**Background**

Switchboard builders bend copper and aluminium busbar across its flat face, often beside the cabinet. Most already own a 700 bar hand, foot or electric pump. They need a portable hydraulic busbar bending tool that runs from that pump, works on any flat bench and can be carried by one person.

**Goals**

- Bend bar 3 to 10 mm thick, in stock widths of 40, 50, 60, 80, 100, 120 and 150 mm, to 90 degrees after springback. Bar strength is up to 300 MPa.
- Give at least 157 kN at 700 bar.
- Hold every stock width central on the line of force, without loose packers, and carry up to 10 kg of bar.
- Show the angle while bending, without a loose gauge.
- Let closed U and Z shapes come off without tools.
- Return by itself when the pump is released.
- Last 50,000 bends of the largest bar.
- Let a dealer renew the pressure seal with hand tools.

**Constraints**

- Pump: one hose, 700 bar, 200 cm³ of usable oil, ending in a female screw coupler, M24 x 1.5.
- Mass: 18 kg at most.
- Stowed, it fits a case of 420 x 200 x 300 mm inside.
- Surroundings: workshops and building sites, with dust and copper chips.
- Volume: 3,000 a year.
- Factory cost: aim for 350 euros.
- We make hydraulic hand tools. We have sheet metal work, welding, turning, grinding, milling, presses and assembly. Regular suppliers cover castings, forgings, plastic and rubber mouldings, extrusions, springs, heat treatment, plating, painting and catalogue hydraulics.

## Design

## What a 150 x 10 bar asks for

The bending force is about 1.33 x strength x width x thickness² / V opening. With a 60 mm V that is 1.33 x 300 x 150 x 10² / 60 = 100 kN.

At 70 MPa a 50 mm bore gives 137 kN, short of the 157 asked. A 55 mm bore gives 70 x 2,376 mm² = 166 kN. The fitter can pump until the relief valve opens, so every part in the load path must carry 166 kN.

## Which way the bar lies, and what surrounds it

| Choice | Taken | Alternative | Why it loses |
|---|---|---|---|
| Bar | on edge, ram level | flat, ram upright | long legs rise into the air and must be held |
| Frame | closed, four straps in tension | C-frame | at 400 MPa its spine needs about 50 x 82 mm, 4,100 mm² against the straps' 1,680 |
| Moving tool | V on the ram, fixed post | post on the ram | the bar closes round the post, so the post must come out easily |
| V opening | 60 mm | 40 or 80 mm | 40 needs 150 of the 166 kN, which leaves little in hand; 80 makes the V 11.5 mm deeper, with more stroke and a wider die |

The mass and cost aims both favour the straps. They are plain 35 x 12 flat bar, with no tooling.

## Reaching 90 degrees in thin bar

The V is 82 degrees, which leaves 8 degrees of overbend for springback. The post's nose has an 8 mm radius. Thin bar needs the most travel: 3 mm bar seats in the V at about 62.7 mm and 10 mm bar at 52 mm. The stroke is 63 mm and takes 2,376 x 63 = 150 cm³ of oil. With no bar in, a collar on the ram meets the yoke before the die can reach the post.

A round ram lets the die turn, so a lug at each end of the die runs between the straps with 0.2 mm a side.

## Getting a closed bend off the post

The post hangs on two 16 mm class pins. The upper one pulls out by hand. The lower hole is a slot open downward, so the post swings back, or lifts out to clear the full 155 mm above the feet's sills. A dowel under its heel keeps it upright meanwhile.

Every stock bar lies on the ram's axis, so each pin takes 166 / 2 = 83 kN:

- Pin bending: 41.5 kN x 11.2 mm / 391 mm³ = 1,190 MPa, hence 42CrMo4 at 48 HRC.
- Strap at the pin hole: 41.5 kN / (19 x 12 mm) = 182 MPa.
- Frame bolt: 20.8 kN / 113 mm² = 184 MPa in shear. Shoulder screws keep plain shank in both shear planes.
- Post with a 40 mm bar: 83 kN x 87.5 mm / 16,000 mm³ = about 450 MPa.

## A cylinder that a dealer can open

The barrel screws into the yoke, which is also the cylinder's head. A welded cylinder would save the thread but could not be opened for its seal. Two flats on the barrel's solid base, 70 mm apart, take a spanner; a round barrel would leave only a strap wrench. The 10 mm wall sees 70 x (37.5² + 27.5²) / (37.5² - 27.5²) = 233 MPa of hoop stress.

The pump has one hose, so a spring returns the ram: about 295 N at rest and 600 N at full stroke. A tail on the ram keeps the piston seal ahead of the oil port.

## Setting the bar's height and reading its angle

An inverted U bracket slides 68 mm on the die and carries two rest fingers. Two knobs clamp it. At 2 N m each M8 stud pulls about 2 / (0.2 x 0.008) = 1,250 N, so friction at 0.15 holds 375 N against 100 N of bar. The fingers' edge drops 4 mm past the bracket's legs, since a straight one would hold 120 mm bar 4 mm high. They are 93.5 mm long, so that they fold up against the knob studs; at 87 mm their tips would catch by only 1 mm. The width scale is read at the bar's upper edge, because beside its lines the fingers still stand up to 4 mm above the lower one.

For 150 mm bar the fingers fold up and the bar stands on two sills, strips of the feet's webs left upright 5 mm above the lower straps. On the straps themselves it would lie 5 mm low. The die's lower end is cut 5 mm shorter to pass over the sills.

The feet carry engraved lines tangent to the post's nose. The inner face of a bar's leg is read against them. They are numbered 0, 20, 40, 60 and 90, the whole angle of the bend, which is twice the leg's.

## Materials and processes at 3,000 a year

| Pieces | Material | Process | What it asks of the shape |
|---|---|---|---|
| Yoke, V die | 42CrMo4 | drop forged, machined | draft, blends, stock on working faces |
| Barrel | 42CrMo4, tempered bar | turned, flats milled, bore honed, laser marked | thread relief, seal lead-in, round floor corner |
| Ram | 42CrMo4, tempered bar | turned, induction hardened, ground, chromed | grinding stock |
| Post | 42CrMo4 | sawn, milled, hardened | nose and slot open to the cutter |
| Post pins | 42CrMo4 | turned, hardened, ground | chamfers |
| Straps | C45 | sawn, drilled, reamed | stock section |
| Fingers | C45 | laser cut, bent, hardened | holes clear of bends |
| Feet | aluminium 5052 | laser cut, engraved, bent | holes clear of bends, sill cut free of the flange |
| Width scale | aluminium 5052 | laser cut, engraved | flat |
| Bracket | S235 | laser cut, pressed to a U | even width |
| Handle, eyes | S235 | bent rod, turned eyes, welded, chromed | weldable steel |
| Knobs | aluminium A380 | die cast, drilled | draft, hollow back |
| Studs, spacers | 11SMnPb30 | turned | chamfers |
| Spring | spring steel | coiled, ends ground, preset, shot peened | clear of solid |

A yoke cut from a 94 x 231 x 58 mm block would turn over half of 9.9 kg into chips, which is why forging dies pay.

**Bought:** coupler with cap and strap, U-cup, back-up and wear rings, rod bush, wiper, fasteners, dowel, ball plunger and tether parts.

## Order of assembly

1. Fit the rings and seal to the ram; slide it into the barrel and add the spring.
2. Press bush and wiper into the yoke, screw in the barrel with its port up, and lock it.
3. Fit the coupler, bleed, pressure test and cap.
4. Fit the die and its set screw.
5. Hang straps, dowel and feet; add pins and post. Only then tighten the frame nuts, so that the pins line up the straps.
6. Add bracket, knobs, fingers and handle, and bend a trial bar.

## Check against the brief

| Target | Verdict |
|---|---|
| 90 degrees, 3 to 10 mm | as drawn both thicknesses seat within the stroke, 3 mm bar by only 0.3 mm; play at pins and bolts can take 0.25 mm of that and the frame's stretch the rest, so the ram's collar must be shortened; springback to be tested |
| 157 kN | not shown yet: about 165 kN by calculation after the spring, which leaves 8 kN for seal friction, to be worked out and tested |
| Every width central | met by the drawing for all but 50 mm bar, with the ram's axis 135 mm up: the fingers go down to 75 mm, and 75 + 120 / 2 = 135; the sills stand at 60 mm, and 60 + 150 / 2 = 135; for 50 mm bar the width scale needs one more line, 25 mm above the axis |
| Carry 10 kg of bar | clamp holds 375 N by calculation; to be tested |
| Any flat bench | open: on feet 136 mm wide the tool tips once 10 kg of bar has its centre 68 + 18.5 x 68 / 10 = 194 mm to one side; a bar support or bench clamp must be worked out |
| Angle shown | numbered lines on both feet; a 40 mm bar stands 61 mm above them, so sighting error is to be tested |
| Closed shapes off without tools | hand-pulled pin, 155 mm clear above the sills; the pull after a full-force bend is to be tested |
| Self return | spring fitted; return through a long hose to be tested |
| 50,000 largest bends | to be tested; estimate 100,000 |
| Seal renewal | the barrel unscrews by its two flats; to be tested with a 70 mm spanner |
| Pump | met: 150 of 200 cm³, M24 x 1.5 coupler |
| 18 kg | missed: 18.5 kg, though aluminium feet save 0.6 kg; straps and post must lose the rest and whatever guard, pin, die and bar support or clamp add |
| Case | fits as drawn: 368 x 169 x 264 mm, bracket down and handle folded; to be checked again with guard, captive pin, deeper die and bar support or clamp |
| Dust and chips | wiper, cap and coatings fitted; to be tested |
| 350 euros | not costed; sawn straps, forged blanks and the yoke doubling as cylinder head serve it |

Weak spots:

- **Yoke:** its arm roots reach an estimated 800 MPa at full pressure. Its set-screw hole stands 30 mm from the rear face, near the neutral axis at about 33 mm; at 12 mm the hole's edge would yield once and limit life to roughly 10,000 full-pressure cycles. Before release, 50,000 full-pressure cycles must be tested.
- **Barrel:** the port's inner edge sees about 3 x 233 - 81 + 70 = 690 MPa and beds in at the pressure test.
- **Die:** an estimated 810 MPa at its root if a 60 mm bar is bottomed at full pressure; a 40 mm bar, still to be tested, loads it over a shorter length. Its hardness and depth must be worked out for that bar at full pressure; depth adds mass.
- **Off-centre bar:** odd widths between 120 and 150 mm can sit 7.5 mm off and need packing, or they put up to 166 x 7.5 / 55 = 23 kN sideways on bush and wear ring.
- **Spring:** about 1,040 MPa at full stroke, so it must be preset and peened. With the die off, it still pushes with about 145 N as the barrel's thread lets go. The barrel must be laser marked to come off, and stay off, only with the die on: the die then catches on the yoke and holds the spring, and the seal is changed from behind. Whether the wiper's lip survives between die and yoke is to be tested.
- **Use:** there is no guard, and the release pin must be fully home before pumping. The V needs a guard, to be worked out around the swinging bar. The pin, which now hangs loose on its tether, must be made captive, with a spring in place of its ball plunger to drive it home.

## A V that can crush, a pin that can stand half home

The guard, the captive pin, the barrel's marking, the die's new depth, the shorter collar, the scale's extra line, the bar support or clamp and the lighter straps and post are not in the model that follows. All hold up its release: guard, pin, marking, die and support for safety, the rest for the brief.

design.py (build123d, millimetres) builds the pieces and their assembly, and ends with product, the parts list, where each made piece names the folder of its shop programs. Its other words: bodies: what moves as one, the first standing still; joins: how the copies of a body hold; joints: a tree, each at 0 in the pose drawn; flexible: thin and springy; stops: copies that meet at the end of a range; followers: pushed along until they touch; springs: their two ends; cables: drawn only; order: each copy with the way it comes from, and how far; show: about six seconds of the product at work; bends: pressed aside as the other moves; in_place: wound, tied or threaded where it sits; carries: the load of its use; yearly: how many are made in a year; spec: the ratings, loads, sizes and flows of such a product; turn: leaves its place by turning. Part 1 of 2:

FILE: design.py
"""Portable hydraulic busbar bender: 16 t at 700 bar, for bar to 150 x 10. The ram runs along +y from the yoke's rear face."""
from math import acos, asin, atan2, cos, degrees, hypot, radians, sin, sqrt, tan

from build123d import *


# Frame
AXIS_Z, OPENING = 135, 160
STRAP_L, STRAP_H, STRAP_T = 242, 35, 12
STRAP_OFF = (OPENING + STRAP_H) / 2
LOW_Z, TOP_Z = AXIS_Z - STRAP_OFF, AXIS_Z + STRAP_OFF
TONGUE = 20.4
FRAME_X = TONGUE / 2 + STRAP_T
BOLT_YS, BOLT_HOLE, WASHER_T, HEAD_WASHER_T = (13, 39), 12.1, 1.6, 2.5
SHANK_D, SHANK_L, BOLT_THREAD_L = 12, 45, 16.4  # ISO 7379, so that the plain shank spans both shear planes
PIN_Y, PIN_HOLE, PIN_D = 212, 16, 15.85
PIN_LEAD, REST_Y, REST_D, REST_L, REST_HOLE = 0.8, 175, 6, 40, 6.1  # the post stands upright on a dowel under its nose
HANDLE_Y, HANDLE_HOLE, STOP_Y, STOP_UP, STOP_OUT = 75, 8.5, 82, 11.5, 16
TETHER_Y, TETHER_DRILL, TETHER_DEPTH = 230, 3.3, 7.5  # clear of the strap's section at the pin

# Yoke, which is also the cylinder's head: its forging is quenched and tempered to 36 HRC before it is machined
YOKE_L, RING_D, YOKE_EDGE = 58, 94, 2
TIP, TIP_W, TIP_CROWN, TIP_R = STRAP_OFF + STRAP_H / 2 + 0.5, 24, 2, 3
ARM_ROOT, ARM_BLEND, SHOULDER = 22.5, 12, OPENING / 2 - 0.3
SEAT_D, SEAT_DEPTH, LOCK_Y = 76, 1, 30  # the set screw's hole lies near the neutral axis
FLOOR_Y, RELIEF_D, RELIEF_W, POCKET_D, POCKET_Y, VENT_D, VENT_R = 40, 65.4, 4, 53.5, 43, 2, 29
ROD_BORE, BUSH_D, BUSH_L, WIPER_D, WIPER_T, WIPER_LIP = 32, 36, 10, 40, 4, 3

# Cylinder: barrel and ram are turned from bar that is sold quenched and tempered
BARREL_D, BARREL_Y, PORT_Z = 75, -126, 32
SPANNER_AF, SPANNER_L = 70, 12  # flats on the solid base
BORE, BASE, BASE_R, STROKE = 55, 18, 4, 63  # the stroke seats a 3 mm bar in the V
BARREL_THREAD, BARREL_PITCH, MOUTH_D, MOUTH_L = 65, 1.5, 57, 4
NECK_D, NECK_L, NECK_RAMP, NECK_R = 63, 4, 1.8, 0.8
BARREL_L, BARREL_STEP, THREAD_Y = FLOOR_Y - RELIEF_W - BARREL_Y, SEAT_DEPTH - BARREL_Y, SEAT_DEPTH + NECK_L
PORT_D, PORT_PITCH = 16.66, 1.337  # ISO 7 Rc 3/8; its taper is drawn parallel
TAIL_D, TAIL_L, LIP_D = 24, 22, 49  # the tail keeps the piston ahead of the port and the coupler's stem
ROD_D, PISTON_D, PISTON_L, COLLAR_D = ROD_BORE - 0.1, BORE - 0.3, 21, 42.5
SEAL_Z, SEAL_W, SEAL_D, CUP_H, BACKUP_T = 24, 9, 45, 7, 1.5
WEAR_Z, WEAR_W, WEAR_D = 35.5, 5.6, 52
WAIST_D, WAIST_W = 28, 9
SPRING_D, SPRING_WIRE, SPRING_COILS, SPRING_FREE = 52, 4.3, 6.5, 168  # centred by collar and pocket, clear of the bore
RAM_Y = BARREL_Y + BASE
SPRING_Y = RAM_Y + TAIL_L + PISTON_L
SPRING_L = POCKET_Y - SPRING_Y
COLLAR_END = TAIL_L + PISTON_L + SPRING_L - STROKE

# V die and post
DIE_Y, DIE_W, DIE_H, DIE_L, DIE_BACK, DIE_EDGE = 62, 74, OPENING - 1, 68, 24, 3
BOSS_D, BOSS_FOOT, RIB_R, RIB_END_R, RIB_BLEND = 52, 58, 21, 12, 4
DIE_PARTING, DIE_DRAFT, FORGED_H = 31, 5, DIE_H + 9
LUG_W, LUG_T, LUG_TIP = TONGUE - 0.4, 12, OPENING / 2 + 11  # guides between the straps
VEE, VEE_ANGLE, VEE_ROOT, VEE_SHOULDER = 60, 82, 8, 5  # under 90 degrees, to overbend for springback
VEE_DEPTH = VEE / 2 / tan(radians(VEE_ANGLE / 2))
VEE_FLOOR = DIE_L - VEE_DEPTH + VEE_ROOT * (1 / sin(radians(VEE_ANGLE / 2)) - 1)
SOCKET_DEPTH, GRUB_Z = 18, 9
RAM_L, WAIST_Z = DIE_Y + SOCKET_DEPTH - RAM_Y, DIE_Y + GRUB_Z - RAM_Y
SIDE_DEPTH = 20
POST_T, POST_NOSE, POST_BACK, POST_END = 20, 45, 27, 15.5
NOSE_R, NOSE_ANGLE = 8, 30  # nose radius
HEEL_Y, HEEL_R = -28, 2  # the step that stands on the dowel
POST_L = 2 * (STRAP_OFF + POST_END)
POST_LIFT = POST_L + 4

# Bracket, knobs and rest fingers
LEG_Y, LEG_W, LEG_T, LEG_R, LEG_PLAY, BRACKET_TOP = 99, 20, 5, 5, 0.3, 264
LEG_X = DIE_W / 2 + LEG_PLAY + LEG_T
KNOB_Z, GUIDE_Z, FINGER_Z, SLOT_W, LIFT = 166, 195, 70, 8.5, 68
SLOT_TOP, SLOT_LOW = GUIDE_Z - FINGER_Z - (SLOT_W - 8) / 2, KNOB_Z - LIFT - FINGER_Z + (SLOT_W - 8) / 2
STUD_D, STUD_L, STUD_THREAD, TAIL_BORE, STUD_TAIL, CROSS_D, CROSS_Z = 20, 20, 18, 14, 16, 3, 5
KNOB_D, KNOB_T, HUB_D, HUB_L, KNOB_WALL, KNOB_DRAFT, KNOB_TURN = 51, 12.5, 23, 9.5, 3, 2, -50
LOBES, SCALLOP_R, SCALLOP_DEPTH, DISH_D, DISH_DEPTH = 6, 11, 4.5, 34, 0.6
FINGER_L, FINGER_H, FINGER_TIP, FINGER_FLAT, FINGER_DROP, FINGER_T, FINGER_R = 93.5, 18, 4, 20, 4, 2, 3
FINGER_HOLE, TAB_H, TAB_L, FOLD = 8.2, 10, 10.3, 81
SPACER_D, SPACER_T, SPACER_BORE, JOURNAL_D, WAVE_GAP = 16, 3, 6.1, 8, 0.7
SPACER_L = SPACER_T + WAVE_GAP + FINGER_T
TAB_AT = LEG_W / 2 + 0.15
SCALE_L, SCALE_W, SCALE_T, SCALE_STEP, SCALE_TICKS, SCALE_TICK = 146, 9, 0.8, 10, 15, 5
MARK_W, MARK_DEPTH = 0.2, 0.3

# Feet
FOOT_Y, FOOT_H, FOOT_W, FOOT_T, FOOT_R = 27, 54, 46, 2, 2
SILL_Y, SILL_L, SILL_H, SILL_GAP = 161, 70, 5, 10  # stands above the lower straps and holds 150 mm bar on the ram's axis
FOOT_L, FOOT_HOLES = STRAP_L - FOOT_Y, ((BOLT_YS[1], 12.5), (PIN_Y, 16.2))
DIAL_Y, DIAL_ANGLES, DIAL_FROM, DIAL_TO = PIN_Y - POST_NOSE + NOSE_R, (0, 10, 20, 30, 45), 40, 72
DIGIT, DIGIT_STEP, DIGIT_OFF = 1.8, 3, 5
STROKES = {"a": ((0.15, 2), (0.85, 2)), "b": ((1, 1.85), (1, 1.15)), "c": ((1, 0.85), (1, 0.15)), "d": ((0.15, 0), (0.85, 0)),
           "e": ((0, 0.85), (0, 0.15)), "f": ((0, 1.85), (0, 1.15)), "g": ((0.15, 1), (0.85, 1))}  # the strokes stand apart
DIGITS = {"0": "abcdef", "2": "abged", "4": "fgbc", "6": "acdefg", "9": "abcdfg"}

# Pins
CLIP_D, CLIP_W, PIVOT_HEAD_D, PIVOT_HEAD_L, PIVOT_END = 12, 1.35, 20, 4, 4
PIVOT_GRIP = 2 * (FRAME_X + FOOT_T) + 0.3
RELEASE_L, GRIP_D, GRIP_L, GRIP_NECK_D, GRIP_NECK_L, RELEASE_COLLAR = 2 * FRAME_X + 9, 18, 7, 12, 5, 3
PILOT_D, PILOT_L = 12, 3.5  # draws the post into line
PLUNGER_D, PLUNGER_L, PLUNGER_BALL, PLUNGER_OUT = 5, 6, 4, 1
PLUNGER_HOLE, PLUNGER_SEAT = PLUNGER_D + 0.1, PLUNGER_L + 0.5
PLUNGER_Z = 2 * FRAME_X + 2.5

# Handle
HANDLE_D, HANDLE_L, HANDLE_X, HANDLE_R, HANDLE_POSE = 8, 92, 46, 12, 20
ROOT_X, CRANK_AT, EYE_D, EYE_L = 35, 18, 15, 20
HANDLE_DOWN = degrees(acos((HANDLE_Y + HANDLE_D / 2) / HANDLE_L))
HANDLE_UP = degrees(atan2(STOP_UP, HANDLE_Y - STOP_Y) - asin((HANDLE_D + 6) / 2 / hypot(STOP_UP, HANDLE_Y - STOP_Y)))

# Coupler and dust cap
PORT_Y, HEX_Z, HEX_AF, HEX_H, STEM_L = BARREL_Y + PORT_Z, 177, 30, 9, 14
HOSE_THREAD, HOSE_PITCH, HOSE_L, NIPPLE_D, NIPPLE_L = 24, 1.5, 13, 16, 14
CHECK_BALL, CHECK_SEAT, CHECK_LIFT, PASSAGE = 8, 6, 2.5, 11
CAP_D, SKIRT_H, CAP_H, DOME_D, BEAD_D, CAP_WALL = 29, 18, 37, 25, 29, 2
CAP_RIBS, CAP_RINGS, RING_STEP = 6, 4, 1.3
CAP_Z = HEX_Z + HEX_H
BAND_T, BAND_W, BAND_REACH, BIG_RING, SMALL_RING = 1.5, 12, 27, (35, 26), (28, 16.5)
BAND_Z = AXIS_Z + BARREL_D / 2
BAND_R = (CAP_Z + SKIRT_H - BAND_Z - BAND_T) / 2

UP = (Align.CENTER, Align.CENTER, Align.MIN)
DOWN = (Align.CENTER, Align.CENTER, Align.MAX)


def section(*points):
    """Half section of a round piece, from (diameter, z) corners."""
    return Face(Wire.make_polygon([(d / 2, 0, z) for d, z in points]))


def drilled(d, depth):
    """A blind hole from z = 0 downward, with its drill point."""
    return Solid.revolve(section((0, 0), (d, 0), (d, -depth), (0, -depth - d / 2 * tan(radians(20)))), 360, Axis.Z)


def make_barrel():
    thread = BARREL_STEP + NECK_L
    with BuildPart() as barrel:
        revolve(section((0, 0), (BARREL_D, 0), (BARREL_D, BARREL_STEP), (NECK_D, BARREL_STEP), (NECK_D, thread - NECK_RAMP), (BARREL_THREAD, thread),
                        (BARREL_THREAD, BARREL_L - 1), (NECK_D, BARREL_L), (0, BARREL_L)), Axis.Z)
        fillet(barrel.edges().sort_by(Axis.Z)[0], 1.5)
        fillet(barrel.edges().filter_by_position(Axis.Z, BARREL_STEP - 0.1, BARREL_STEP + 0.1).sort_by(SortBy.LENGTH)[-2], NECK_R)
        # The bore with its round floor, and the lead-in for the seal
        revolve(section((0, BASE), (BORE, BASE), (BORE, BARREL_L - MOUTH_L), (MOUTH_D, BARREL_L), (0, BARREL_L)), Axis.Z, mode=Mode.SUBTRACT)
        fillet(barrel.edges().filter_by_position(Axis.Z, BASE - 0.1, BASE + 0.1), BASE_R)
        with Locations(Plane.XZ * Pos(0, PORT_Z)):
            Cylinder(PORT_D / 2, BARREL_D, align=UP, mode=Mode.SUBTRACT)
        with GridLocations(SPANNER_AF + 10, 0, 2, 1):
            Box(10, BARREL_D, SPANNER_L, align=UP, mode=Mode.SUBTRACT)
    return barrel.part


def make_ram():
    land, front = SEAL_Z + SEAL_W, TAIL_L + PISTON_L
    with BuildPart() as ram:
        revolve(section((0, 0), (TAIL_D - 2, 0), (TAIL_D, 1), (TAIL_D, TAIL_L), (LIP_D - 1, TAIL_L), (LIP_D, TAIL_L + 1), (LIP_D, land), (PISTON_D, land), (PISTON_D, front),
                        (COLLAR_D, front), (COLLAR_D, COLLAR_END), (ROD_D, COLLAR_END), (ROD_D, RAM_L - 2), (ROD_D - 2, RAM_L), (0, RAM_L)), Axis.Z)
        for root, z, width in ((SEAL_D, SEAL_Z, SEAL_W), (WEAR_D, WEAR_Z, WEAR_W), (WAIST_D, WAIST_Z - WAIST_W / 2, WAIST_W)):
            revolve(section((root, z), (BORE, z), (BORE, z + width), (root, z + width)), Axis.Z, mode=Mode.SUBTRACT)
    return ram.part


def make_tube(bore, outside, length):
    with BuildPart() as tube:
        revolve(section((bore, 0), (outside, 0), (outside, length), (bore, length)), Axis.Z)
    return tube.part


def make_spring():
    return make_tube(SPRING_D - 2 * SPRING_WIRE, SPRING_D, SPRING_L)


def yoke_outline():
    """A ring with two tapered arms, before their tongues are milled."""
    root = sqrt((RING_D / 2) ** 2 - ARM_ROOT**2)
    side = [(ARM_ROOT, root), (TIP_W / 2, SHOULDER + 12), (TIP_W / 2, TIP - TIP_CROWN)]
    with BuildSketch() as outline:
        with BuildLine():
            Polyline(*[(-x, y) for x, y in side[::-1]], (0, 0), *side)
            ThreePointArc(side[-1], (0, TIP), (-TIP_W / 2, TIP - TIP_CROWN))
        make_face()
        mirror(about=Plane.XZ)
        Circle(RING_D / 2)
        for (_, y), radius in zip(side, (ARM_BLEND, ARM_BLEND, TIP_R)):
            fillet(outline.vertices().filter_by(lambda v: abs(abs(v.Y) - y) < 0.01), radius)
    return outline.sketch


def make_yoke():
    with BuildPart() as yoke:
        extrude(yoke_outline(), YOKE_L)
        fillet(yoke.edges().filter_by(Plane.XY), YOKE_EDGE)
        with GridLocations(TONGUE + 10, 2 * SHOULDER + 40, 2, 2):
            Box(10, 40, YOKE_L, align=UP, mode=Mode.SUBTRACT)
        Cylinder(SEAT_D / 2, SEAT_DEPTH, align=UP, mode=Mode.SUBTRACT)
        # The barrel's thread between its reliefs, the spring's pocket, the seats of bush and wiper, and the vent
        revolve(section((0, 0), (RELIEF_D, 0), (RELIEF_D, THREAD_Y), (BARREL_THREAD, THREAD_Y), (BARREL_THREAD, FLOOR_Y - RELIEF_W), (RELIEF_D, FLOOR_Y - RELIEF_W),
                        (RELIEF_D, FLOOR_Y), (POCKET_D, FLOOR_Y), (POCKET_D, POCKET_Y), (BUSH_D + 0.6, POCKET_Y), (BUSH_D, POCKET_Y + 0.5), (BUSH_D, YOKE_L - WIPER_T),
                        (WIPER_D, YOKE_L - WIPER_T), (WIPER_D, YOKE_L), (0, YOKE_L)), Axis.Z, mode=Mode.SUBTRACT)
        with Locations((0, VENT_R)):
            Hole(VENT_D / 2)
        with Locations(Plane.YZ):
            with Locations([(way * STRAP_OFF, y) for way in (1, -1) for y in BOLT_YS]):
                Hole(BOLT_HOLE / 2)
            with Locations((0, LOCK_Y)):
                Cylinder(3, RING_D, align=UP, mode=Mode.SUBTRACT)
    return yoke.part


def drafted(half, low, high):
    """Corners of a section that is widest at the die's parting line."""
    side = [(half - abs(z - DIE_PARTING) * tan(radians(DIE_DRAFT)), z) for z in (low, DIE_PARTING, high)]
    return side + [(-u, z) for u, z in side[::-1]]


def die_forging():
    """A block with a round-backed rib and a boss blended into its back, and a lug at each end."""
    with BuildPart() as body:
        with BuildSketch(Plane.XY.offset(DIE_BACK + 1)):
            with BuildLine():
                Polyline((RIB_END_R, -FORGED_H / 2), (0, -FORGED_H / 2), (0, FORGED_H / 2), (RIB_END_R, FORGED_H / 2))
                ThreePointArc((RIB_END_R, -FORGED_H / 2), (RIB_R, 0), (RIB_END_R, FORGED_H / 2))
            make_face()
        revolve(axis=Axis((0, 0, DIE_BACK + 1), (0, 1, 0)))
        Cone(BOSS_D / 2, BOSS_FOOT - BOSS_D / 2, 2 * DIE_BACK, align=UP)
        fillet(body.edges().filter_by(GeomType.BSPLINE), RIB_BLEND)
        with BuildSketch(Plane.XZ) as block:
            Polygon(*drafted(DIE_W / 2 + 4, DIE_BACK, DIE_L), align=None)
            fillet(block.vertices().group_by(Axis.Y)[0], 2 * DIE_EDGE)
            fillet(block.vertices().group_by(Axis.Y)[-1], DIE_EDGE)
        extrude(amount=FORGED_H / 2, both=True)
        fillet(body.edges().filter_by(Plane.XY).filter_by_position(Axis.Z, DIE_BACK - 0.1, DIE_BACK + 0.1).filter_by(GeomType.LINE, reverse=True), RIB_BLEND)
        with BuildSketch(Plane.YZ):
            Polygon(*drafted(FORGED_H / 2 - 0.1, -1, DIE_L + 1), align=None)
        extrude(amount=DIE_W, both=True, mode=Mode.INTERSECT)
        with BuildPart(Plane.XY.offset(DIE_PARTING)) as lugs:
            Box(LUG_W + 4, 2 * LUG_TIP, LUG_T)
            fillet(lugs.edges(), LUG_T / 2 - 0.5)
    return body.part


def vee_cut():
    """The V with its round root and shoulders, as a solid to take away."""
    with BuildPart() as cut:
        with BuildSketch(Plane.XZ) as vee:
            Polygon((-DIE_W / 2, DIE_L), (-VEE / 2, DIE_L), (0, DIE_L - VEE_DEPTH), (VEE / 2, DIE_L), (DIE_W / 2, DIE_L), (DIE_W / 2, DIE_L + 5), (-DIE_W / 2, DIE_L + 5), align=None)
            fillet(vee.vertices().sort_by(Axis.Y)[0], VEE_ROOT)
            fillet(vee.vertices().filter_by(lambda v: abs(abs(v.X) - VEE / 2) < 0.01), VEE_SHOULDER)
        extrude(amount=DIE_H, both=True)
    return cut.part


def make_die():
    """The ends are milled square beside the lugs, so that the shoulders span the whole opening above the feet's sills."""
    with BuildPart() as die:
        add(die_forging())
        add(vee_cut(), mode=Mode.SUBTRACT)
        Box(DIE_W, 2 * LUG_TIP + 2, 3 * DIE_L, mode=Mode.INTERSECT)
        with Locations((0, -SILL_H / 2)), GridLocations(LUG_W + DIE_W, DIE_H - SILL_H + 20, 2, 2):
            Box(DIE_W, 20, DIE_L, align=UP, mode=Mode.SUBTRACT)
        Cylinder(ROD_BORE / 2, SOCKET_DEPTH, align=UP, mode=Mode.SUBTRACT)
        with Locations(Plane.YZ * Pos(0, GRUB_Z)):
            Cylinder(4, DIE_W, align=UP, mode=Mode.SUBTRACT)
        with Locations([Pos(way * DIE_W / 2, AXIS_Z - z, LEG_Y - DIE_Y) * Rot(0, way * 90, 0) for way in (1, -1) for z in (KNOB_Z, GUIDE_Z)]):
            add(drilled(8, SIDE_DEPTH), mode=Mode.SUBTRACT)
    return die.part


def make_strap(upper=False, near=False):
    """Lies along x from the yoke's end, with y up."""
    with BuildPart() as strap:
        with BuildSketch():
            Rectangle(STRAP_L, STRAP_H, align=(Align.MIN, Align.CENTER))
            with Locations([(y, 0) for y in BOLT_YS]):
                Circle(BOLT_HOLE / 2, mode=Mode.SUBTRACT)
            with Locations((PIN_Y, 0)):
                Circle(PIN_HOLE / 2, mode=Mode.SUBTRACT)
        extrude(amount=STRAP_T / 2, both=True)
        with Locations((HANDLE_Y if upper else REST_Y, 0)):
            Hole((HANDLE_HOLE if upper else REST_HOLE) / 2)
        if upper:
            with Locations((PIN_Y, 0, STRAP_T / 2)):
                CounterSinkHole(PIN_HOLE / 2, PIN_HOLE / 2 + PIN_LEAD, counter_sink_angle=90)
        if near:
            with Locations((STOP_Y, STOP_UP)):
                Hole(3)
            with Locations(Pos(TETHER_Y, STRAP_H / 2) * Rot(-90, 0, 0)):
                add(drilled(4, TETHER_DEPTH), mode=Mode.SUBTRACT)
    return strap.part


def make_lower_strap():
    return make_strap()


def make_far_strap():
    return make_strap(upper=True)


def make_near_strap():
    return make_strap(upper=True, near=True)


def make_post():
    """Stands along z; the pin holes lie on y = 0 and the nose points to -y. The lower hole opens downward, so that the unpinned post lifts out and frees closed work."""
    apex = -POST_NOSE - NOSE_R * (1 / sin(radians(NOSE_ANGLE)) - 1)
    heel = apex + POST_T / 2 / tan(radians(NOSE_ANGLE))
    with BuildPart() as post:
        with BuildSketch() as plan:
            Polygon((0, apex), (POST_T / 2, heel), (POST_T / 2, POST_BACK), (-POST_T / 2, POST_BACK), (-POST_T / 2, heel), align=None)
            fillet(plan.vertices().sort_by(Axis.Y)[0], NOSE_R)
        extrude(amount=POST_L / 2, both=True)
        with Locations(Plane.YZ), GridLocations(0, 2 * STRAP_OFF, 1, 2):
            Hole(PIN_HOLE / 2)
        with BuildSketch(Plane.YZ):
            with Locations((0, -STRAP_OFF)):
                Rectangle(PIN_HOLE, POST_END, align=(Align.CENTER, Align.MAX))
            with Locations((HEEL_Y, REST_D / 2 - STRAP_OFF)):
                RectangleRounded(POST_NOSE, STRAP_H, HEEL_R, align=Align.MAX)
        extrude(amount=POST_T, both=True, mode=Mode.SUBTRACT)
    return post.part


def make_pivot_pin():
    end = PIVOT_GRIP + CLIP_W + PIVOT_END
    with BuildPart() as pin:
        revolve(section((0, -PIVOT_HEAD_L), (PIVOT_HEAD_D - 2, -PIVOT_HEAD_L), (PIVOT_HEAD_D, 1 - PIVOT_HEAD_L), (PIVOT_HEAD_D, 0), (PIN_D, 0), (PIN_D, PIVOT_GRIP), (CLIP_D, PIVOT_GRIP),
                        (CLIP_D, PIVOT_GRIP + CLIP_W), (PIN_D, PIVOT_GRIP + CLIP_W), (PIN_D, end - 1), (PIN_D - 2, end), (0, end)), Axis.Z)
    return pin.part


def make_release_pin():
    grip = -RELEASE_COLLAR - GRIP_NECK_L
    with BuildPart() as pin:
        revolve(section((0, grip - GRIP_L), (GRIP_D - 2, grip - GRIP_L), (GRIP_D, grip - GRIP_L + 1), (GRIP_D, grip), (GRIP_NECK_D, grip), (GRIP_NECK_D, -RELEASE_COLLAR),
                        (GRIP_D, -RELEASE_COLLAR), (GRIP_D, 0), (PIN_D, 0), (PIN_D, RELEASE_L - PILOT_L), (PILOT_D, RELEASE_L), (0, RELEASE_L)), Axis.Z)
        with Locations(Pos(PIN_D / 2, 0, PLUNGER_Z) * Rot(0, 90, 0)):
            add(drilled(PLUNGER_HOLE, PLUNGER_SEAT), mode=Mode.SUBTRACT)
    return pin.part


def make_bracket():
    """An inverted U; the finger screws lie on z = 0."""
    height = BRACKET_TOP - FINGER_Z
    with BuildPart() as bracket:
        with BuildSketch(Plane.XZ):
            with Locations((0, height)):
                RectangleRounded(2 * LEG_X, 2 * height, LEG_R + LEG_T, align=(Align.CENTER, Align.MAX))
            offset(amount=-LEG_T, mode=Mode.SUBTRACT)
        extrude(amount=LEG_W / 2, both=True)
        with BuildSketch(Plane.YZ):
            Rectangle(LEG_W, height, align=(Align.CENTER, Align.MIN))
            Circle(LEG_W / 2)
            Circle(3, mode=Mode.SUBTRACT)
            with Locations((0, (SLOT_TOP + SLOT_LOW) / 2)):
                SlotCenterToCenter(SLOT_TOP - SLOT_LOW, SLOT_W, rotation=90, mode=Mode.SUBTRACT)
        extrude(amount=LEG_X, both=True, mode=Mode.INTERSECT)
    return bracket.part


def finger_plate():
    """The finger's flat part, about its screw."""
    top, root, rest = FINGER_H / 2, FINGER_R - TAB_AT, FINGER_H / 2 - FINGER_DROP
    with BuildSketch() as plate:
        with BuildLine():
            edge = Polyline((FINGER_L, rest - FINGER_TIP), (FINGER_L, rest), (FINGER_FLAT, rest), (FINGER_FLAT - FINGER_DROP, top), (root, top), (root, -top), (FINGER_FLAT, -top))
            TangentArc(edge @ 1, edge @ 0, tangent=(1, 0))
        make_face()
        fillet(plate.vertices().group_by(Axis.X)[-1], 1)
        Circle(FINGER_HOLE / 2, mode=Mode.SUBTRACT)
    return plate.sketch


def make_finger(hand=1):
    """The tab behind the leg carries the bar's weight. Bar over 135 wide stands on the feet's sills, with the fingers folded up."""
    with BuildPart() as finger:
        extrude(finger_plate(), FINGER_T, dir=(0, 0, -1))
        with BuildSketch(Plane.XZ.offset(-FINGER_H / 2)):
            with BuildLine():
                bend = CenterArc((FINGER_R - TAB_AT, FINGER_R), FINGER_R + FINGER_T / 2, 270, -90)
                Line(bend @ 1, (-TAB_AT - FINGER_T / 2, TAB_L - FINGER_T))
            trace(line_width=FINGER_T)
        extrude(amount=TAB_H, dir=(0, -1, 0))
        if hand < 0:
            mirror(about=Plane.XY, mode=Mode.REPLACE)
    return finger.part


def make_near_finger():
    return make_finger(1)


def make_far_finger():
    return make_finger(-1)


def make_spacer():
    """The screw is tightened on the journal"""
    with BuildPart() as spacer:
        revolve(section((SPACER_BORE, 0), (SPACER_D, 0), (SPACER_D, SPACER_T), (JOURNAL_D, SPACER_T), (JOURNAL_D, SPACER_L), (SPACER_BORE, SPACER_L)), Axis.Z)
    return spacer.part


def dial_lines():
    """Ends of the angle lines, as (x, y) on the foot. Each is tangent to the post's nose, like the inner face of a bar's leg."""
    lines = []
    for angle in map(radians, DIAL_ANGLES):
        x, y = NOSE_R * sin(angle) - FRAME_X, DIAL_Y - NOSE_R * cos(angle) - FOOT_Y
        ends = max(DIAL_FROM, (6 - x) / cos(angle)), min(DIAL_TO, (FOOT_W - 10 - x) / cos(angle))
        lines.append([(x + r * cos(angle), y + r * sin(angle)) for r in ends])
    return lines


def dial_numbers(hand):
    """Strokes of the number past each line's end: the whole angle of the bend, twice the leg's. On both feet they read from the near side."""
    strokes = []
    for angle, (_, (x, y)) in zip(DIAL_ANGLES, dial_lines()):
        x, y, number = x + DIGIT_OFF * cos(radians(angle)), y + DIGIT_OFF * sin(radians(angle)), str(2 * angle)
        for k, digit in enumerate(number):
            left = (k - len(number) / 2) * DIGIT_STEP + (DIGIT_STEP - DIGIT) / 2
            strokes += [[(x + hand * DIGIT * (v - 1), y - left - DIGIT * u) for u, v in STROKES[s]] for s in DIGITS[digit]]
    return strokes


def make_foot(hand=1):
    """A channel along y, its web's back on x = 0. The sill is a strip of the web, left upright when the flange is bent."""
    bend = FOOT_H - FOOT_R - FOOT_T - 1  # the cut ends in the flat web, clear of the bend
    with BuildPart() as foot:
        with BuildSketch(Plane.XZ):
            RectangleRounded(2 * FOOT_W, FOOT_H, FOOT_R + FOOT_T, align=(Align.MIN, Align.MIN))
            offset(amount=-FOOT_T, mode=Mode.SUBTRACT)
            split(bisect_by=Plane.YZ.offset(FOOT_W), keep=Keep.BOTTOM)
        extrude(amount=-FOOT_L)
        with Locations((0, SILL_Y - FOOT_Y, bend)):
            Box(2 * SILL_GAP, SILL_L + 2, FOOT_H, align=UP, mode=Mode.SUBTRACT)
            Box(FOOT_T, SILL_L, LOW_Z + STRAP_H / 2 + SILL_H - bend, align=(Align.MIN, Align.CENTER, Align.MIN))
        for y, d in FOOT_HOLES:
            with Locations(Plane.YZ * Pos(y - FOOT_Y, LOW_Z)):
                Hole(d / 2)
        with BuildSketch(Plane.XY.offset(FOOT_H)):
            with BuildLine():
                for ends in dial_lines() + dial_numbers(hand):
                    Line(ends)
            trace(line_width=MARK_W)
        extrude(amount=MARK_DEPTH, dir=(0, 0, -1), mode=Mode.SUBTRACT)
        if hand < 0:
            mirror(about=Plane.YZ, mode=Mode.REPLACE)
    return foot.part


def make_far_foot():
    return make_foot(1)


def make_near_foot():
    return make_foot(-1)


def make_scale():
    with BuildPart() as strip:
        Box(SCALE_W, SCALE_L, SCALE_T, align=UP)
        with Locations((0, 0, SCALE_T)), GridLocations(0, SCALE_STEP, 1, SCALE_TICKS):
            Box(SCALE_TICK, MARK_W, MARK_DEPTH, align=DOWN, mode=Mode.SUBTRACT)
    return strip.part


def star(inset, height):
    """The knob's lobed disc, with draft; inset gives the hollow in its back."""
    draft = height * tan(radians(KNOB_DRAFT))
    with BuildPart(Plane.XY.offset(HUB_L)) as disc:
        Cone(KNOB_D / 2 - inset, KNOB_D / 2 - inset - draft, height, align=UP)
        with PolarLocations(KNOB_D / 2 - SCALLOP_DEPTH + SCALLOP_R, LOBES):
            Cone(SCALLOP_R + inset, SCALLOP_R + inset + draft, height, align=UP, mode=Mode.SUBTRACT)
    return disc.part


def knob_casting():
    top = HUB_L + KNOB_T
    with BuildPart() as knob:
        add(star(0, KNOB_T))
        fillet(knob.edges().filter_by(Plane.XY, reverse=True), 1.5)
        fillet(knob.faces().sort_by(Axis.Z)[-1].edges(), 0.8)
        add(star(KNOB_WALL, KNOB_T - KNOB_WALL), mode=Mode.SUBTRACT)
        Cone(HUB_D / 2 - 0.6, HUB_D / 2, top - KNOB_WALL, align=UP)
        fillet(knob.edges().filter_by_position(Axis.Z, top - KNOB_WALL - 0.1, top - KNOB_WALL + 0.1), 0.8)
        with Locations((0, 0, top)):
            Cone(DISH_D / 2 - 0.3, DISH_D / 2, DISH_DEPTH, align=DOWN, mode=Mode.SUBTRACT)
    return knob.part


def make_knob():
    with BuildPart() as knob:
        add(knob_casting())
        Cylinder(TAIL_BORE / 2, STUD_TAIL + 2, align=UP, mode=Mode.SUBTRACT)
        with Locations(Plane.YZ * Pos(0, CROSS_Z)):
            Hole(CROSS_D / 2)
    return knob.part


def make_stud():
    """The shoulder on z = 0 clamps the bracket's leg."""
    tail, end = TAIL_BORE - 0.1, STUD_L + STUD_TAIL
    with BuildPart() as stud:
        revolve(section((0, -STUD_THREAD), (6, -STUD_THREAD), (8, 1 - STUD_THREAD), (8, 0), (STUD_D - 1, 0), (STUD_D, 0.5), (STUD_D, STUD_L),
                        (tail, STUD_L), (tail, end - 1), (tail - 2, end), (0, end)), Axis.Z)
        with Locations(Plane.YZ * Pos(0, STUD_L + CROSS_Z)):
            Hole(CROSS_D / 2)
    return stud.part


def make_handle():
    """A U of rod, cranked out to pass the frame bolts; the pivot is the x axis."""
    side = [(ROOT_X, -EYE_D / 2), (ROOT_X, -CRANK_AT), (HANDLE_X, ROOT_X - HANDLE_X - CRANK_AT), (HANDLE_X, -HANDLE_L)]
    with BuildPart() as handle:
        with BuildLine() as path:
            FilletPolyline(*side, *[(-x, y) for x, y in side[::-1]], radius=HANDLE_R)
        with BuildSketch(Plane(side[0], z_dir=(0, -1, 0))):
            Circle(HANDLE_D / 2)
        sweep(path=path.wire())
    return handle.part


def make_eye():
    with BuildPart() as eye:
        add(make_tube(HANDLE_HOLE, EYE_D, EYE_L))
        chamfer(eye.edges().filter_by(GeomType.CIRCLE).group_by(SortBy.RADIUS)[-1], 0.5)
    return eye.part


# Bought parts
def make_coupler():
    """Male half of a 700 bar screw coupler, R 3/8 stem; the hexagon stands on z = 0."""
    top = HEX_H + HOSE_L + NIPPLE_L
    with BuildPart() as coupler:
        with BuildSketch():
            RegularPolygon(HEX_AF / 2, 6, major_radius=False)
        extrude(amount=HEX_H)
        revolve(section((0, 0), (HEX_AF - 1, 0), (HEX_AF + 6, 2), (HEX_AF + 6, HEX_H - 2), (HEX_AF - 1, HEX_H), (0, HEX_H)), Axis.Z, mode=Mode.INTERSECT)
        for d, z, length in ((PORT_D, -STEM_L, STEM_L), (HOSE_THREAD, HEX_H, HOSE_L), (NIPPLE_D, HEX_H + HOSE_L, NIPPLE_L)):
            with Locations((0, 0, z)):
                Cylinder(d / 2, length, align=UP)
        # The ball runs in a fluted bore between its seat and a retainer
        guide, stop = CHECK_BALL + 0.2, CHECK_Z - HEX_Z - CHECK_LIFT - CHECK_BALL / 2
        revolve(section((0, -STEM_L), (PASSAGE, -STEM_L), (PASSAGE, stop - 2), (guide, stop - 2), (guide, top - 3), (CHECK_SEAT, top - 1), (CHECK_SEAT, top), (0, top)), Axis.Z, mode=Mode.SUBTRACT)
        with Locations((0, 0, stop - 4)), PolarLocations(CHECK_BALL / 2, 4, 45):
            Cylinder(2, top - stop + 1.5, align=UP, mode=Mode.SUBTRACT)
        with Locations((0, 0, stop)):
            Box(PASSAGE, 1.5, 2, align=DOWN)
    return coupler.part


def cap_room():
    """The cap's inside"""
    dome_z, hollow = CAP_H - DOME_D / 2, DOME_D - 2 * CAP_WALL
    with BuildPart() as room:
        revolve(section((0, 0), (HOSE_THREAD, 0), (HOSE_THREAD, SKIRT_H - CAP_WALL), (hollow + 0.4, SKIRT_H - CAP_WALL), (hollow, dome_z), (0, dome_z)), Axis.Z)
        with Locations((0, 0, dome_z)):
            Sphere(hollow / 2, arc_size1=0, align=UP)
    return room.part


def make_cap():
    dome_z, bead_z = CAP_H - DOME_D / 2, SKIRT_H + BAND_T + 0.3
    with BuildPart() as cap:
        revolve(section((0, 0), (CAP_D + 0.6, 0), (CAP_D, SKIRT_H), (DOME_D, SKIRT_H), (DOME_D, bead_z), (BEAD_D, bead_z), (BEAD_D - 0.4, bead_z + 1), (DOME_D, bead_z + 2), (DOME_D, dome_z), (0, dome_z)), Axis.Z)
        with Locations((0, 0, dome_z)):
            Sphere(DOME_D / 2, arc_size1=0, align=UP)
        for k in range(CAP_RINGS):
            z = dome_z - 1.5 + k * RING_STEP
            with Locations((0, 0, z)):
                Torus(sqrt((DOME_D / 2) ** 2 - max(z - dome_z, 0) ** 2) + 0.1, 0.4, mode=Mode.SUBTRACT)
        with PolarLocations(CAP_D / 2 - 0.4, CAP_RIBS):
            Cone(1.7, 1.4, SKIRT_H - 3, align=UP)
        add(cap_room(), mode=Mode.SUBTRACT)
    return cap.part


def make_cap_strap():
    """Two rings and a band that loops between them. The lower ring lies flat on the barrel"""
    with BuildPart() as strap:
        for (outside, hole), z in ((SMALL_RING, 0), (BIG_RING, BAND_T + 2 * BAND_R)):
            with BuildSketch(Plane.XY.offset(z)):
                Rectangle(BAND_REACH, BAND_W, align=(Align.MIN, Align.CENTER))
                Circle(outside / 2)
                Circle(hole / 2, mode=Mode.SUBTRACT)
            extrude(amount=BAND_T)
        with BuildSketch(Plane.XZ):
            with Locations((BAND_REACH, BAND_T + BAND_R)):
                Circle(BAND_R + BAND_T)
                Circle(BAND_R, mode=Mode.SUBTRACT)
            split(bisect_by=Plane.YZ.offset(BAND_REACH))
        extrude(amount=BAND_W / 2, both=True)
    return strap.part


def make_ball(d):
    with BuildPart() as ball:
        Sphere(d / 2)
    return ball.part


def make_cup():
    """A U-cup with its lips spread, as they are before fitting"""
    with BuildPart() as cup:
        revolve(section((SEAL_D - 0.8, 0), (SEAL_D + 2.5, 0), ((SEAL_D + BORE) / 2, CUP_H / 2), (BORE - 2.5, 0), (BORE + 0.8, 0),
                        (BORE, CUP_H / 2), (BORE, CUP_H), (SEAL_D, CUP_H), (SEAL_D, CUP_H / 2)), Axis.Z)
    return cup.part


def make_split_ring(bore, outside, length):
    with BuildPart() as ring:
        add(make_tube(bore, outside, length))
        Box(outside, 0.1, 4 * length, align=(Align.MIN, Align.CENTER, Align.CENTER), rotation=(45, 0, 0), mode=Mode.SUBTRACT)
    return ring.part


def make_wiper():
    with BuildPart() as wiper:
        revolve(section((ROD_BORE + 2, 0), (WIPER_D, 0), (WIPER_D, WIPER_T), (ROD_BORE + 4, WIPER_T), (ROD_BORE + 1, WIPER_T + WIPER_LIP), (ROD_D - 0.4, WIPER_T + WIPER_LIP)), Axis.Z)
    return wiper.part


def make_shoulder_screw():
    with BuildPart() as screw:
        Cylinder(5, SHANK_L + BOLT_THREAD_L, align=DOWN)
        chamfer(screw.edges().sort_by(Axis.Z)[0], 0.6)
        Cylinder(SHANK_D / 2, SHANK_L, align=DOWN)
        Cylinder(9, 9, align=UP)
        chamfer(screw.edges().sort_by(Axis.Z)[-1], 1)
        with BuildSketch(Plane.XY.offset(9)):
            RegularPolygon(3, 6, major_radius=False)
        extrude(amount=-5, mode=Mode.SUBTRACT)
    return screw.part


def make_dowel():
    with BuildPart() as dowel:
        Cylinder(REST_D / 2, REST_L, align=UP)
    return dowel.part


def make_screw(d, length, head, key):
    """Socket cap screw, or without a head a set screw."""
    with BuildPart() as screw:
        Cylinder(d / 2, length, align=DOWN)
        chamfer(screw.edges().sort_by(Axis.Z)[0], 0.6)
        top = d if head else 0
        if head:
            Cylinder(head / 2, d, align=UP)
            chamfer(screw.edges().sort_by(Axis.Z)[-1], d / 12)
        with BuildSketch(Plane.XY.offset(top)):
            RegularPolygon(key / 2, 6, major_radius=False)
        extrude(amount=-0.55 * d, mode=Mode.SUBTRACT)
    return screw.part


def make_nut(d, flats, height, collar=0):
    with BuildPart() as nut:
        with BuildSketch():
            RegularPolygon(flats / 2, 6, major_radius=False)
        extrude(amount=height)
        revolve(section((0, 0), (flats, 0), (flats + 2.6, 1), (flats + 2.6, height - 1), (flats, height), (0, height)), Axis.Z, mode=Mode.INTERSECT)
        if collar:
            with Locations((0, 0, height)):
                Cone(0.47 * flats, 0.4 * flats, collar, align=UP)
        Hole(d / 2)
    return nut.part


def make_pan_screw():
    with BuildPart() as screw:
        Cylinder(4, 3.1, align=UP)
        fillet(screw.edges().sort_by(Axis.Z)[-1], 1.7)
        Cylinder(2, 6, align=DOWN)
        with Locations((0, 0, 3.1)), PolarLocations(0, 2, angular_range=180):
            Box(4.2, 0.9, 1.8, align=DOWN, mode=Mode.SUBTRACT)
    return screw.part


def make_clip():
    with BuildPart() as clip:
        with BuildSketch():
            Circle(11.5)
            Circle(CLIP_D / 2, mode=Mode.SUBTRACT)
            Polygon((0, 0), (12, -9), (12, 9), align=None, mode=Mode.SUBTRACT)
        extrude(amount=1.3)
    return clip.part


def make_lug():
    with BuildPart() as lug:
        with BuildSketch():
            Circle(4)
            Rectangle(13, 3, align=(Align.MIN, Align.CENTER))
            Circle(2.15, mode=Mode.SUBTRACT)
        extrude(amount=0.8)
        with Locations(Pos(6, 0, 1.8) * Rot(0, 90, 0)):
            Cylinder(1.8, 7, align=UP)
    return lug.part


def make_loop():
    """The tether's end, crimped round the release pin's neck."""
    with BuildPart() as loop:
        Torus(GRIP_NECK_D / 2 + 0.6, 0.5)
        with Locations(Pos(GRIP_NECK_D / 2 + 0.4, 0, 0) * Rot(0, 90, 0)):
            Cylinder(1.5, 6, align=UP)
    return loop.part


def make_plunger():
    with BuildPart() as shell:
        Cylinder(PLUNGER_D / 2, PLUNGER_L, align=DOWN)
        Cylinder(PLUNGER_BALL / 2 + 0.05, PLUNGER_L - 0.5, align=DOWN, mode=Mode.SUBTRACT)
    return shell.part


def on_ram(y):
    """A piece's z axis along the ram."""
    return Pos(0, y, AXIS_Z) * Rot(-90, 0, 0)


def across(x, y, z, way):
    """A piece's z axis across the frame, toward way."""
    return Pos(x, y, z) * Rot(0, way * 90, 0)

SIDES = (-1, 1)
BOLTS = [(y, z, FRAME_X + FOOT_T * ((y, z) == (BOLT_YS[1], LOW_Z))) for z in (LOW_Z, TOP_Z) for y in BOLT_YS]
PIVOT_X, EYE_END, FINGER_X = FRAME_X + FOOT_T, FRAME_X + EYE_L, LEG_X + SPACER_T + WAVE_GAP
CHECK_Z = HEX_Z + HEX_H + HOSE_L + NIPPLE_L - 1 - sqrt(CHECK_BALL**2 - CHECK_SEAT**2) / 2
POST_DOWN = degrees(acos(-LOW_Z / hypot(POST_L - POST_END, POST_BACK)) - atan2(POST_BACK, POST_L - POST_END))
PLUNGER_X, PLUNGER_TOP = FRAME_X - PLUNGER_Z, TOP_Z + PIN_D / 2 - PLUNGER_SEAT + PLUNGER_L
LOOP_X = FRAME_X + RELEASE_COLLAR + GRIP_NECK_L / 2

if __name__ == "__main__":
    flat = Plane.YZ.location
    lower_strap, eye, knob, stud = make_lower_strap(), make_eye(), make_knob(), make_stud()
    bolt, head_washer, washer, nut = make_shoulder_screw(), make_tube(13, 24, HEAD_WASHER_T), make_tube(10.5, 22, WASHER_T), make_nut(10, 16, 8.4)
    guide, finger_screw, wave = make_screw(8, 20, 0, 4), make_screw(6, 10, 10, 5), make_tube(8.4, 16, 0.5)
    spacer, cross_pin = make_spacer(), make_tube(CROSS_D - 1.2, CROSS_D, 20)
    knobs = [across(way * LEG_X, LEG_Y, KNOB_Z, way) * Rot(0, 0, KNOB_TURN) for way in SIDES]
    strap_x = (TONGUE + STRAP_T) / 2
    assembly = Compound(children=[
        on_ram(0) * make_yoke(),  # Yoke-1
        on_ram(BARREL_Y) * make_barrel(),  # Barrel-1
        on_ram(RAM_Y) * make_ram(),  # Ram-1
        on_ram(RAM_Y + SEAL_Z + SEAL_W - BACKUP_T - CUP_H) * make_cup(),  # Piston seal-1
        on_ram(RAM_Y + SEAL_Z + SEAL_W - BACKUP_T) * make_split_ring(SEAL_D, BORE, BACKUP_T),  # Back-up ring-1
        on_ram(RAM_Y + WEAR_Z) * make_split_ring(WEAR_D, BORE - 0.05, WEAR_W - 0.1),  # Wear ring-1
        on_ram(SPRING_Y) * make_spring(),  # Return spring-1
        on_ram(POCKET_Y + 0.5) * make_tube(ROD_BORE, BUSH_D, BUSH_L),  # Rod bush-1
        on_ram(YOKE_L - WIPER_T) * make_wiper(),  # Wiper-1
        across(BARREL_THREAD / 2 + 12, LOCK_Y, AXIS_Z, 1) * make_screw(6, 12, 0, 3),  # Barrel set screw-1
        Pos(0, PORT_Y, HEX_Z) * Rot(0, 0, 30) * make_coupler(),  # Coupler-1
        Pos(0, PORT_Y, CHECK_Z) * make_ball(CHECK_BALL),  # Coupler ball-1
        Pos(0, PORT_Y, CAP_Z) * make_cap(),  # Dust cap-1
        Pos(0, PORT_Y, BAND_Z) * Rot(0, 0, 90) * make_cap_strap(),  # Cap strap-1
        on_ram(DIE_Y) * make_die(),  # V die-1
        across(WAIST_D / 2 + 12, DIE_Y + GRUB_Z, AXIS_Z, 1) * make_screw(8, 12, 0, 4),  # Die set screw-1
        Pos(DIE_W / 2, LEG_Y + (LEG_W + SCALE_W) / 2 + 1, AXIS_Z) * flat * make_scale(),  # Width scale-1
        *[Pos(way * strap_x, 0, LOW_Z) * flat * lower_strap for way in SIDES],  # Lower strap
        Pos(-strap_x, 0, TOP_Z) * flat * make_near_strap(),  # Near upper strap-1
        Pos(strap_x, 0, TOP_Z) * flat * make_far_strap(),  # Far upper strap-1
        Pos(-FRAME_X, FOOT_Y, 0) * make_near_foot(),  # Near foot-1
        Pos(FRAME_X, FOOT_Y, 0) * make_far_foot(),  # Far foot-1
        *[across(-x - HEAD_WASHER_T, y, z, -1) * bolt for y, z, x in BOLTS],  # Frame bolt
        *[across(-x, y, z, -1) * head_washer for y, z, x in BOLTS],  # Head washer
        *[across(x, y, z, 1) * washer for y, z, x in BOLTS],  # Washer
        *[across(x + WASHER_T, y, z, 1) * nut for y, z, x in BOLTS],  # Nut
        Pos(0, PIN_Y, AXIS_Z) * make_post(),  # Post-1
        across(-REST_L / 2, REST_Y, LOW_Z, 1) * make_dowel(),  # Post stop-1
        across(PIVOT_X, PIN_Y, LOW_Z, -1) * make_pivot_pin(),  # Pivot pin-1
        across(PIVOT_X - PIVOT_GRIP, PIN_Y, LOW_Z, -1) * make_clip(),  # Circlip-1
        across(FRAME_X, PIN_Y, TOP_Z, -1) * make_release_pin(),  # Release pin-1
        Pos(PLUNGER_X, PIN_Y, PLUNGER_TOP) * make_plunger(),  # Ball plunger-1
        Pos(PLUNGER_X, PIN_Y, PLUNGER_TOP + 0.5 + PLUNGER_OUT - PLUNGER_BALL / 2) * make_ball(PLUNGER_BALL),  # Plunger ball-1
        across(LOOP_X, PIN_Y, TOP_Z, -1) * make_loop(),  # Tether loop-1
        Pos(-strap_x, TETHER_Y, TOP_Z + STRAP_H / 2) * Rot(0, 0, -100) * make_lug(),  # Tether lug-1
        Pos(-strap_x, TETHER_Y, TOP_Z + STRAP_H / 2 + 0.8) * make_pan_screw(),  # Tether screw-1
        Pos(0, LEG_Y, FINGER_Z) * make_bracket(),  # Bracket-1
        *[across(way * (LEG_X + 4), LEG_Y, GUIDE_Z, way) * guide for way in SIDES],  # Guide screw
        *[place * stud for place in knobs],  # Knob stud
        *[place * Pos(0, 0, STUD_L) * knob for place in knobs],  # Star knob
        *[place * Pos(-10, 0, STUD_L + CROSS_Z) * Rot(0, 90, 0) * cross_pin for place in knobs],  # Spring pin
        Pos(-FINGER_X, LEG_Y, FINGER_Z) * flat * make_near_finger(),  # Near finger-1
        Pos(FINGER_X, LEG_Y, FINGER_Z) * flat * make_far_finger(),  # Far finger-1
        *[across(way * LEG_X, LEG_Y, FINGER_Z, way) * spacer for way in SIDES],  # Spacer washer
        *[across(way * (LEG_X + SPACER_T), LEG_Y, FINGER_Z, way) * wave for way in SIDES],  # Wave washer
        *[across(way * (LEG_X + SPACER_L), LEG_Y, FINGER_Z, way) * finger_screw for way in SIDES],  # Finger screw, thread lock
        Pos(0, HANDLE_Y, TOP_Z) * Rot(-HANDLE_POSE, 0, 0) * make_handle(),  # Handle-1
        *[across(way * FRAME_X, HANDLE_Y, TOP_Z, way) * eye for way in SIDES],  # Handle eye
        across(-EYE_END, HANDLE_Y, TOP_Z, -1) * make_screw(8, 100, 13, 6),  # Handle bolt-1
        across(EYE_END, HANDLE_Y, TOP_Z, 1) * make_nut(8, 13, 6.8, collar=2.4),  # Lock nut-1
        across(-FRAME_X - STOP_OUT, STOP_Y, TOP_Z + STOP_UP, -1) * make_screw(6, 25, 0, 3),  # Handle stop-1
    ])


def made(folder, material, finish, **more):
    return {"folder": folder, "material": material, "finish": finish, **more}


def thread(male, d, pitch, start, end):
    return {"male": male, "d": d, "pitch": pitch, "from": [0, 0, start], "to": [0, 0, end]}


def joint(name, kind, on, moves, at, axis, travel, **more):
    return {"name": name, "type": kind, "on": on, "moves": moves, "at": at, "axis": axis, "range": travel, **more}


def put(names, way, travel):
    return {"put": names, "from": way, "travel": travel}


def copies(piece, first, last):
    return [f"{piece}-{n}" for n in range(first, last + 1)]


X, NX, Y, NY, Z = [1, 0, 0], [-1, 0, 0], [0, 1, 0], [0, -1, 0], [0, 0, 1]
BLACK = "blackened steel"
COUPLER, PLUNGER = "screw coupler, male half, R3/8, 700 bar, with sprung check ball", "smooth ball plunger 5 x 6"
product = {
    "name": "Hydraulic busbar bender",
    "yearly": 3000,
    "pieces": {
        "Yoke": made("yoke", "alloy steel 42CrMo4", "#c01820 paint", threads=[thread(False, BARREL_THREAD, BARREL_PITCH, THREAD_Y, FLOOR_Y - RELIEF_W)]),
        "Barrel": made("barrel", "alloy steel 42CrMo4", BLACK, threads=[thread(True, BARREL_THREAD, BARREL_PITCH, BARREL_STEP + NECK_L, BARREL_L)]),
        "Ram": made("ram", "alloy steel 42CrMo4", "chrome"),
        "Return spring": made("spring", "spring steel", BLACK),
        "V die": made("v_die", "alloy steel 42CrMo4", BLACK, threads=[
            {"male": False, "d": 8, "pitch": 1.25, "from": [way * DIE_W / 2, AXIS_Z - KNOB_Z, LEG_Y - DIE_Y], "to": [way * (DIE_W / 2 - SIDE_DEPTH + 4), AXIS_Z - KNOB_Z, LEG_Y - DIE_Y]} for way in SIDES]),
        "Post": made("post", "alloy steel 42CrMo4", BLACK),
        "Lower strap": made("lower_strap", "steel C45", BLACK),
        "Near upper strap": made("near_strap", "steel C45", BLACK),
        "Far upper strap": made("far_strap", "steel C45", BLACK),
        "Near foot": made("near_foot", "aluminium 5052-H32", "aluminium"),
        "Far foot": made("far_foot", "aluminium 5052-H32", "aluminium"),
        "Pivot pin": made("pivot_pin", "alloy steel 42CrMo4", BLACK),
        "Release pin": made("release_pin", "alloy steel 42CrMo4", BLACK),
        "Bracket": made("bracket", "mild steel S235", BLACK),
        "Near finger": made("near_finger", "steel C45", BLACK),
        "Far finger": made("far_finger", "steel C45", BLACK),
        "Width scale": made("scale", "aluminium 5052-H32", "aluminium"),
        "Star knob": made("knob", "aluminium A380", "aluminium"),
        "Knob stud": made("stud", "free-cutting steel 11SMnPb30", BLACK, threads=[thread(True, 8, 1.25, -STUD_THREAD, -3)]),
        "Handle": made("handle", "mild steel S235", "chrome"),
        "Handle eye": made("eye", "mild steel S235", "chrome"),
        "Spacer washer": made("spacer", "free-cutting steel 11SMnPb30", BLACK),
        "Piston seal": {"bought": "U-cup piston seal 55 x 45 x 7, 95 Shore A, 700 bar with back-up ring", "material": "rubber PU", "finish": "blue rubber"},
        "Back-up ring": {"bought": "split anti-extrusion ring 45 x 55 x 1.5", "material": "acetal (POM)", "finish": "white plastic", "flexible": True},
        "Wear ring": {"bought": "split piston guide ring 55 x 52 x 5.5", "material": "phenolic laminate", "finish": "brown plastic", "flexible": True},
        "Rod bush": {"bought": "wrapped bush ISO 3547 32 x 36 x 10, PTFE-lined", "material": "phosphor bronze", "finish": "bronze"},
        "Wiper": {"bought": "metal-cased rod wiper 32 x 40 x 4/7", "material": "rubber PU", "finish": "black rubber"},
        "Dust cap": {"bought": "screw-on dust cap, sold with the coupler", "material": "HDPE", "finish": "black plastic", "threads": [thread(False, HOSE_THREAD, HOSE_PITCH, 0, SKIRT_H - CAP_WALL)]},
        "Cap strap": {"bought": "dust cap strap, sold with the coupler", "material": "rubber NBR", "finish": "black rubber"},
        "Coupler": {"bought": COUPLER, "material": "steel", "finish": "zinc steel", "threads": [  # made up with anaerobic thread sealant
            thread(True, PORT_D, PORT_PITCH, 0, -STEM_L), thread(True, HOSE_THREAD, HOSE_PITCH, HEX_H, HEX_H + HOSE_L)]},
        "Coupler ball": {"bought": COUPLER, "material": "steel", "finish": "steel"},
        "Ball plunger": {"bought": PLUNGER, "material": "stainless steel", "finish": "steel"},
        "Plunger ball": {"bought": PLUNGER, "material": "stainless steel", "finish": "steel"},
        "Frame bolt": {"bought": "socket shoulder screw ISO 7379 12 x 45, M10, class 12.9", "material": "steel", "finish": BLACK,
                       "threads": [thread(True, 10, 1.5, -SHANK_L, -SHANK_L - BOLT_THREAD_L)]},  # 45 N m, with the post and both pins in
        "Head washer": {"bought": "ISO7089 M12", "finish": "zinc steel"},
        "Washer": {"bought": "plain washer JIS B1256 10.5 x 22 x 1.6", "material": "steel", "finish": "zinc steel"},
        "Nut": {"bought": "ISO4032 M10", "finish": "zinc steel"},  # class 10
        "Post stop": {"bought": "ISO2338 6x40", "finish": "steel"},  # shut in by the feet
        "Handle bolt": {"bought": "ISO4762 M8x100", "finish": BLACK},
        "Lock nut": {"bought": "ISO7040 M8", "finish": "zinc steel"},
        "Handle stop": {"bought": "ISO4026 M6x25", "finish": BLACK},  # set with thread lock
        "Barrel set screw": {"bought": "brass-tipped set screw M6 x 12", "material": "steel", "finish": BLACK, "threads": [thread(True, 6, 1, 0, -12)]},
        "Die set screw": {"bought": "ISO4026 M8x12", "finish": BLACK},
        "Guide screw": {"bought": "ISO4026 M8x20", "finish": BLACK},  # set with thread lock
        "Finger screw, thread lock": {"bought": "ISO4762 M6x10", "finish": BLACK},
        "Wave washer": {"bought": "DIN137 M8", "finish": BLACK},  # pressed into its gap by the screw, and drawn flat
        "Circlip": {"bought": "DIN6799 12", "finish": BLACK},
        "Spring pin": {"bought": "spring pin ISO 8752 3 x 20", "material": "spring steel", "finish": BLACK},
        "Tether screw": {"bought": "ISO7045 M4x6", "finish": "zinc steel"},
        "Tether lug": {"bought": "crimp ring lug M4", "material": "steel", "finish": "zinc steel"},
        "Tether loop": {"bought": "wire rope loop 1 mm with ferrule", "material": "stainless steel", "finish": "steel"},
    },
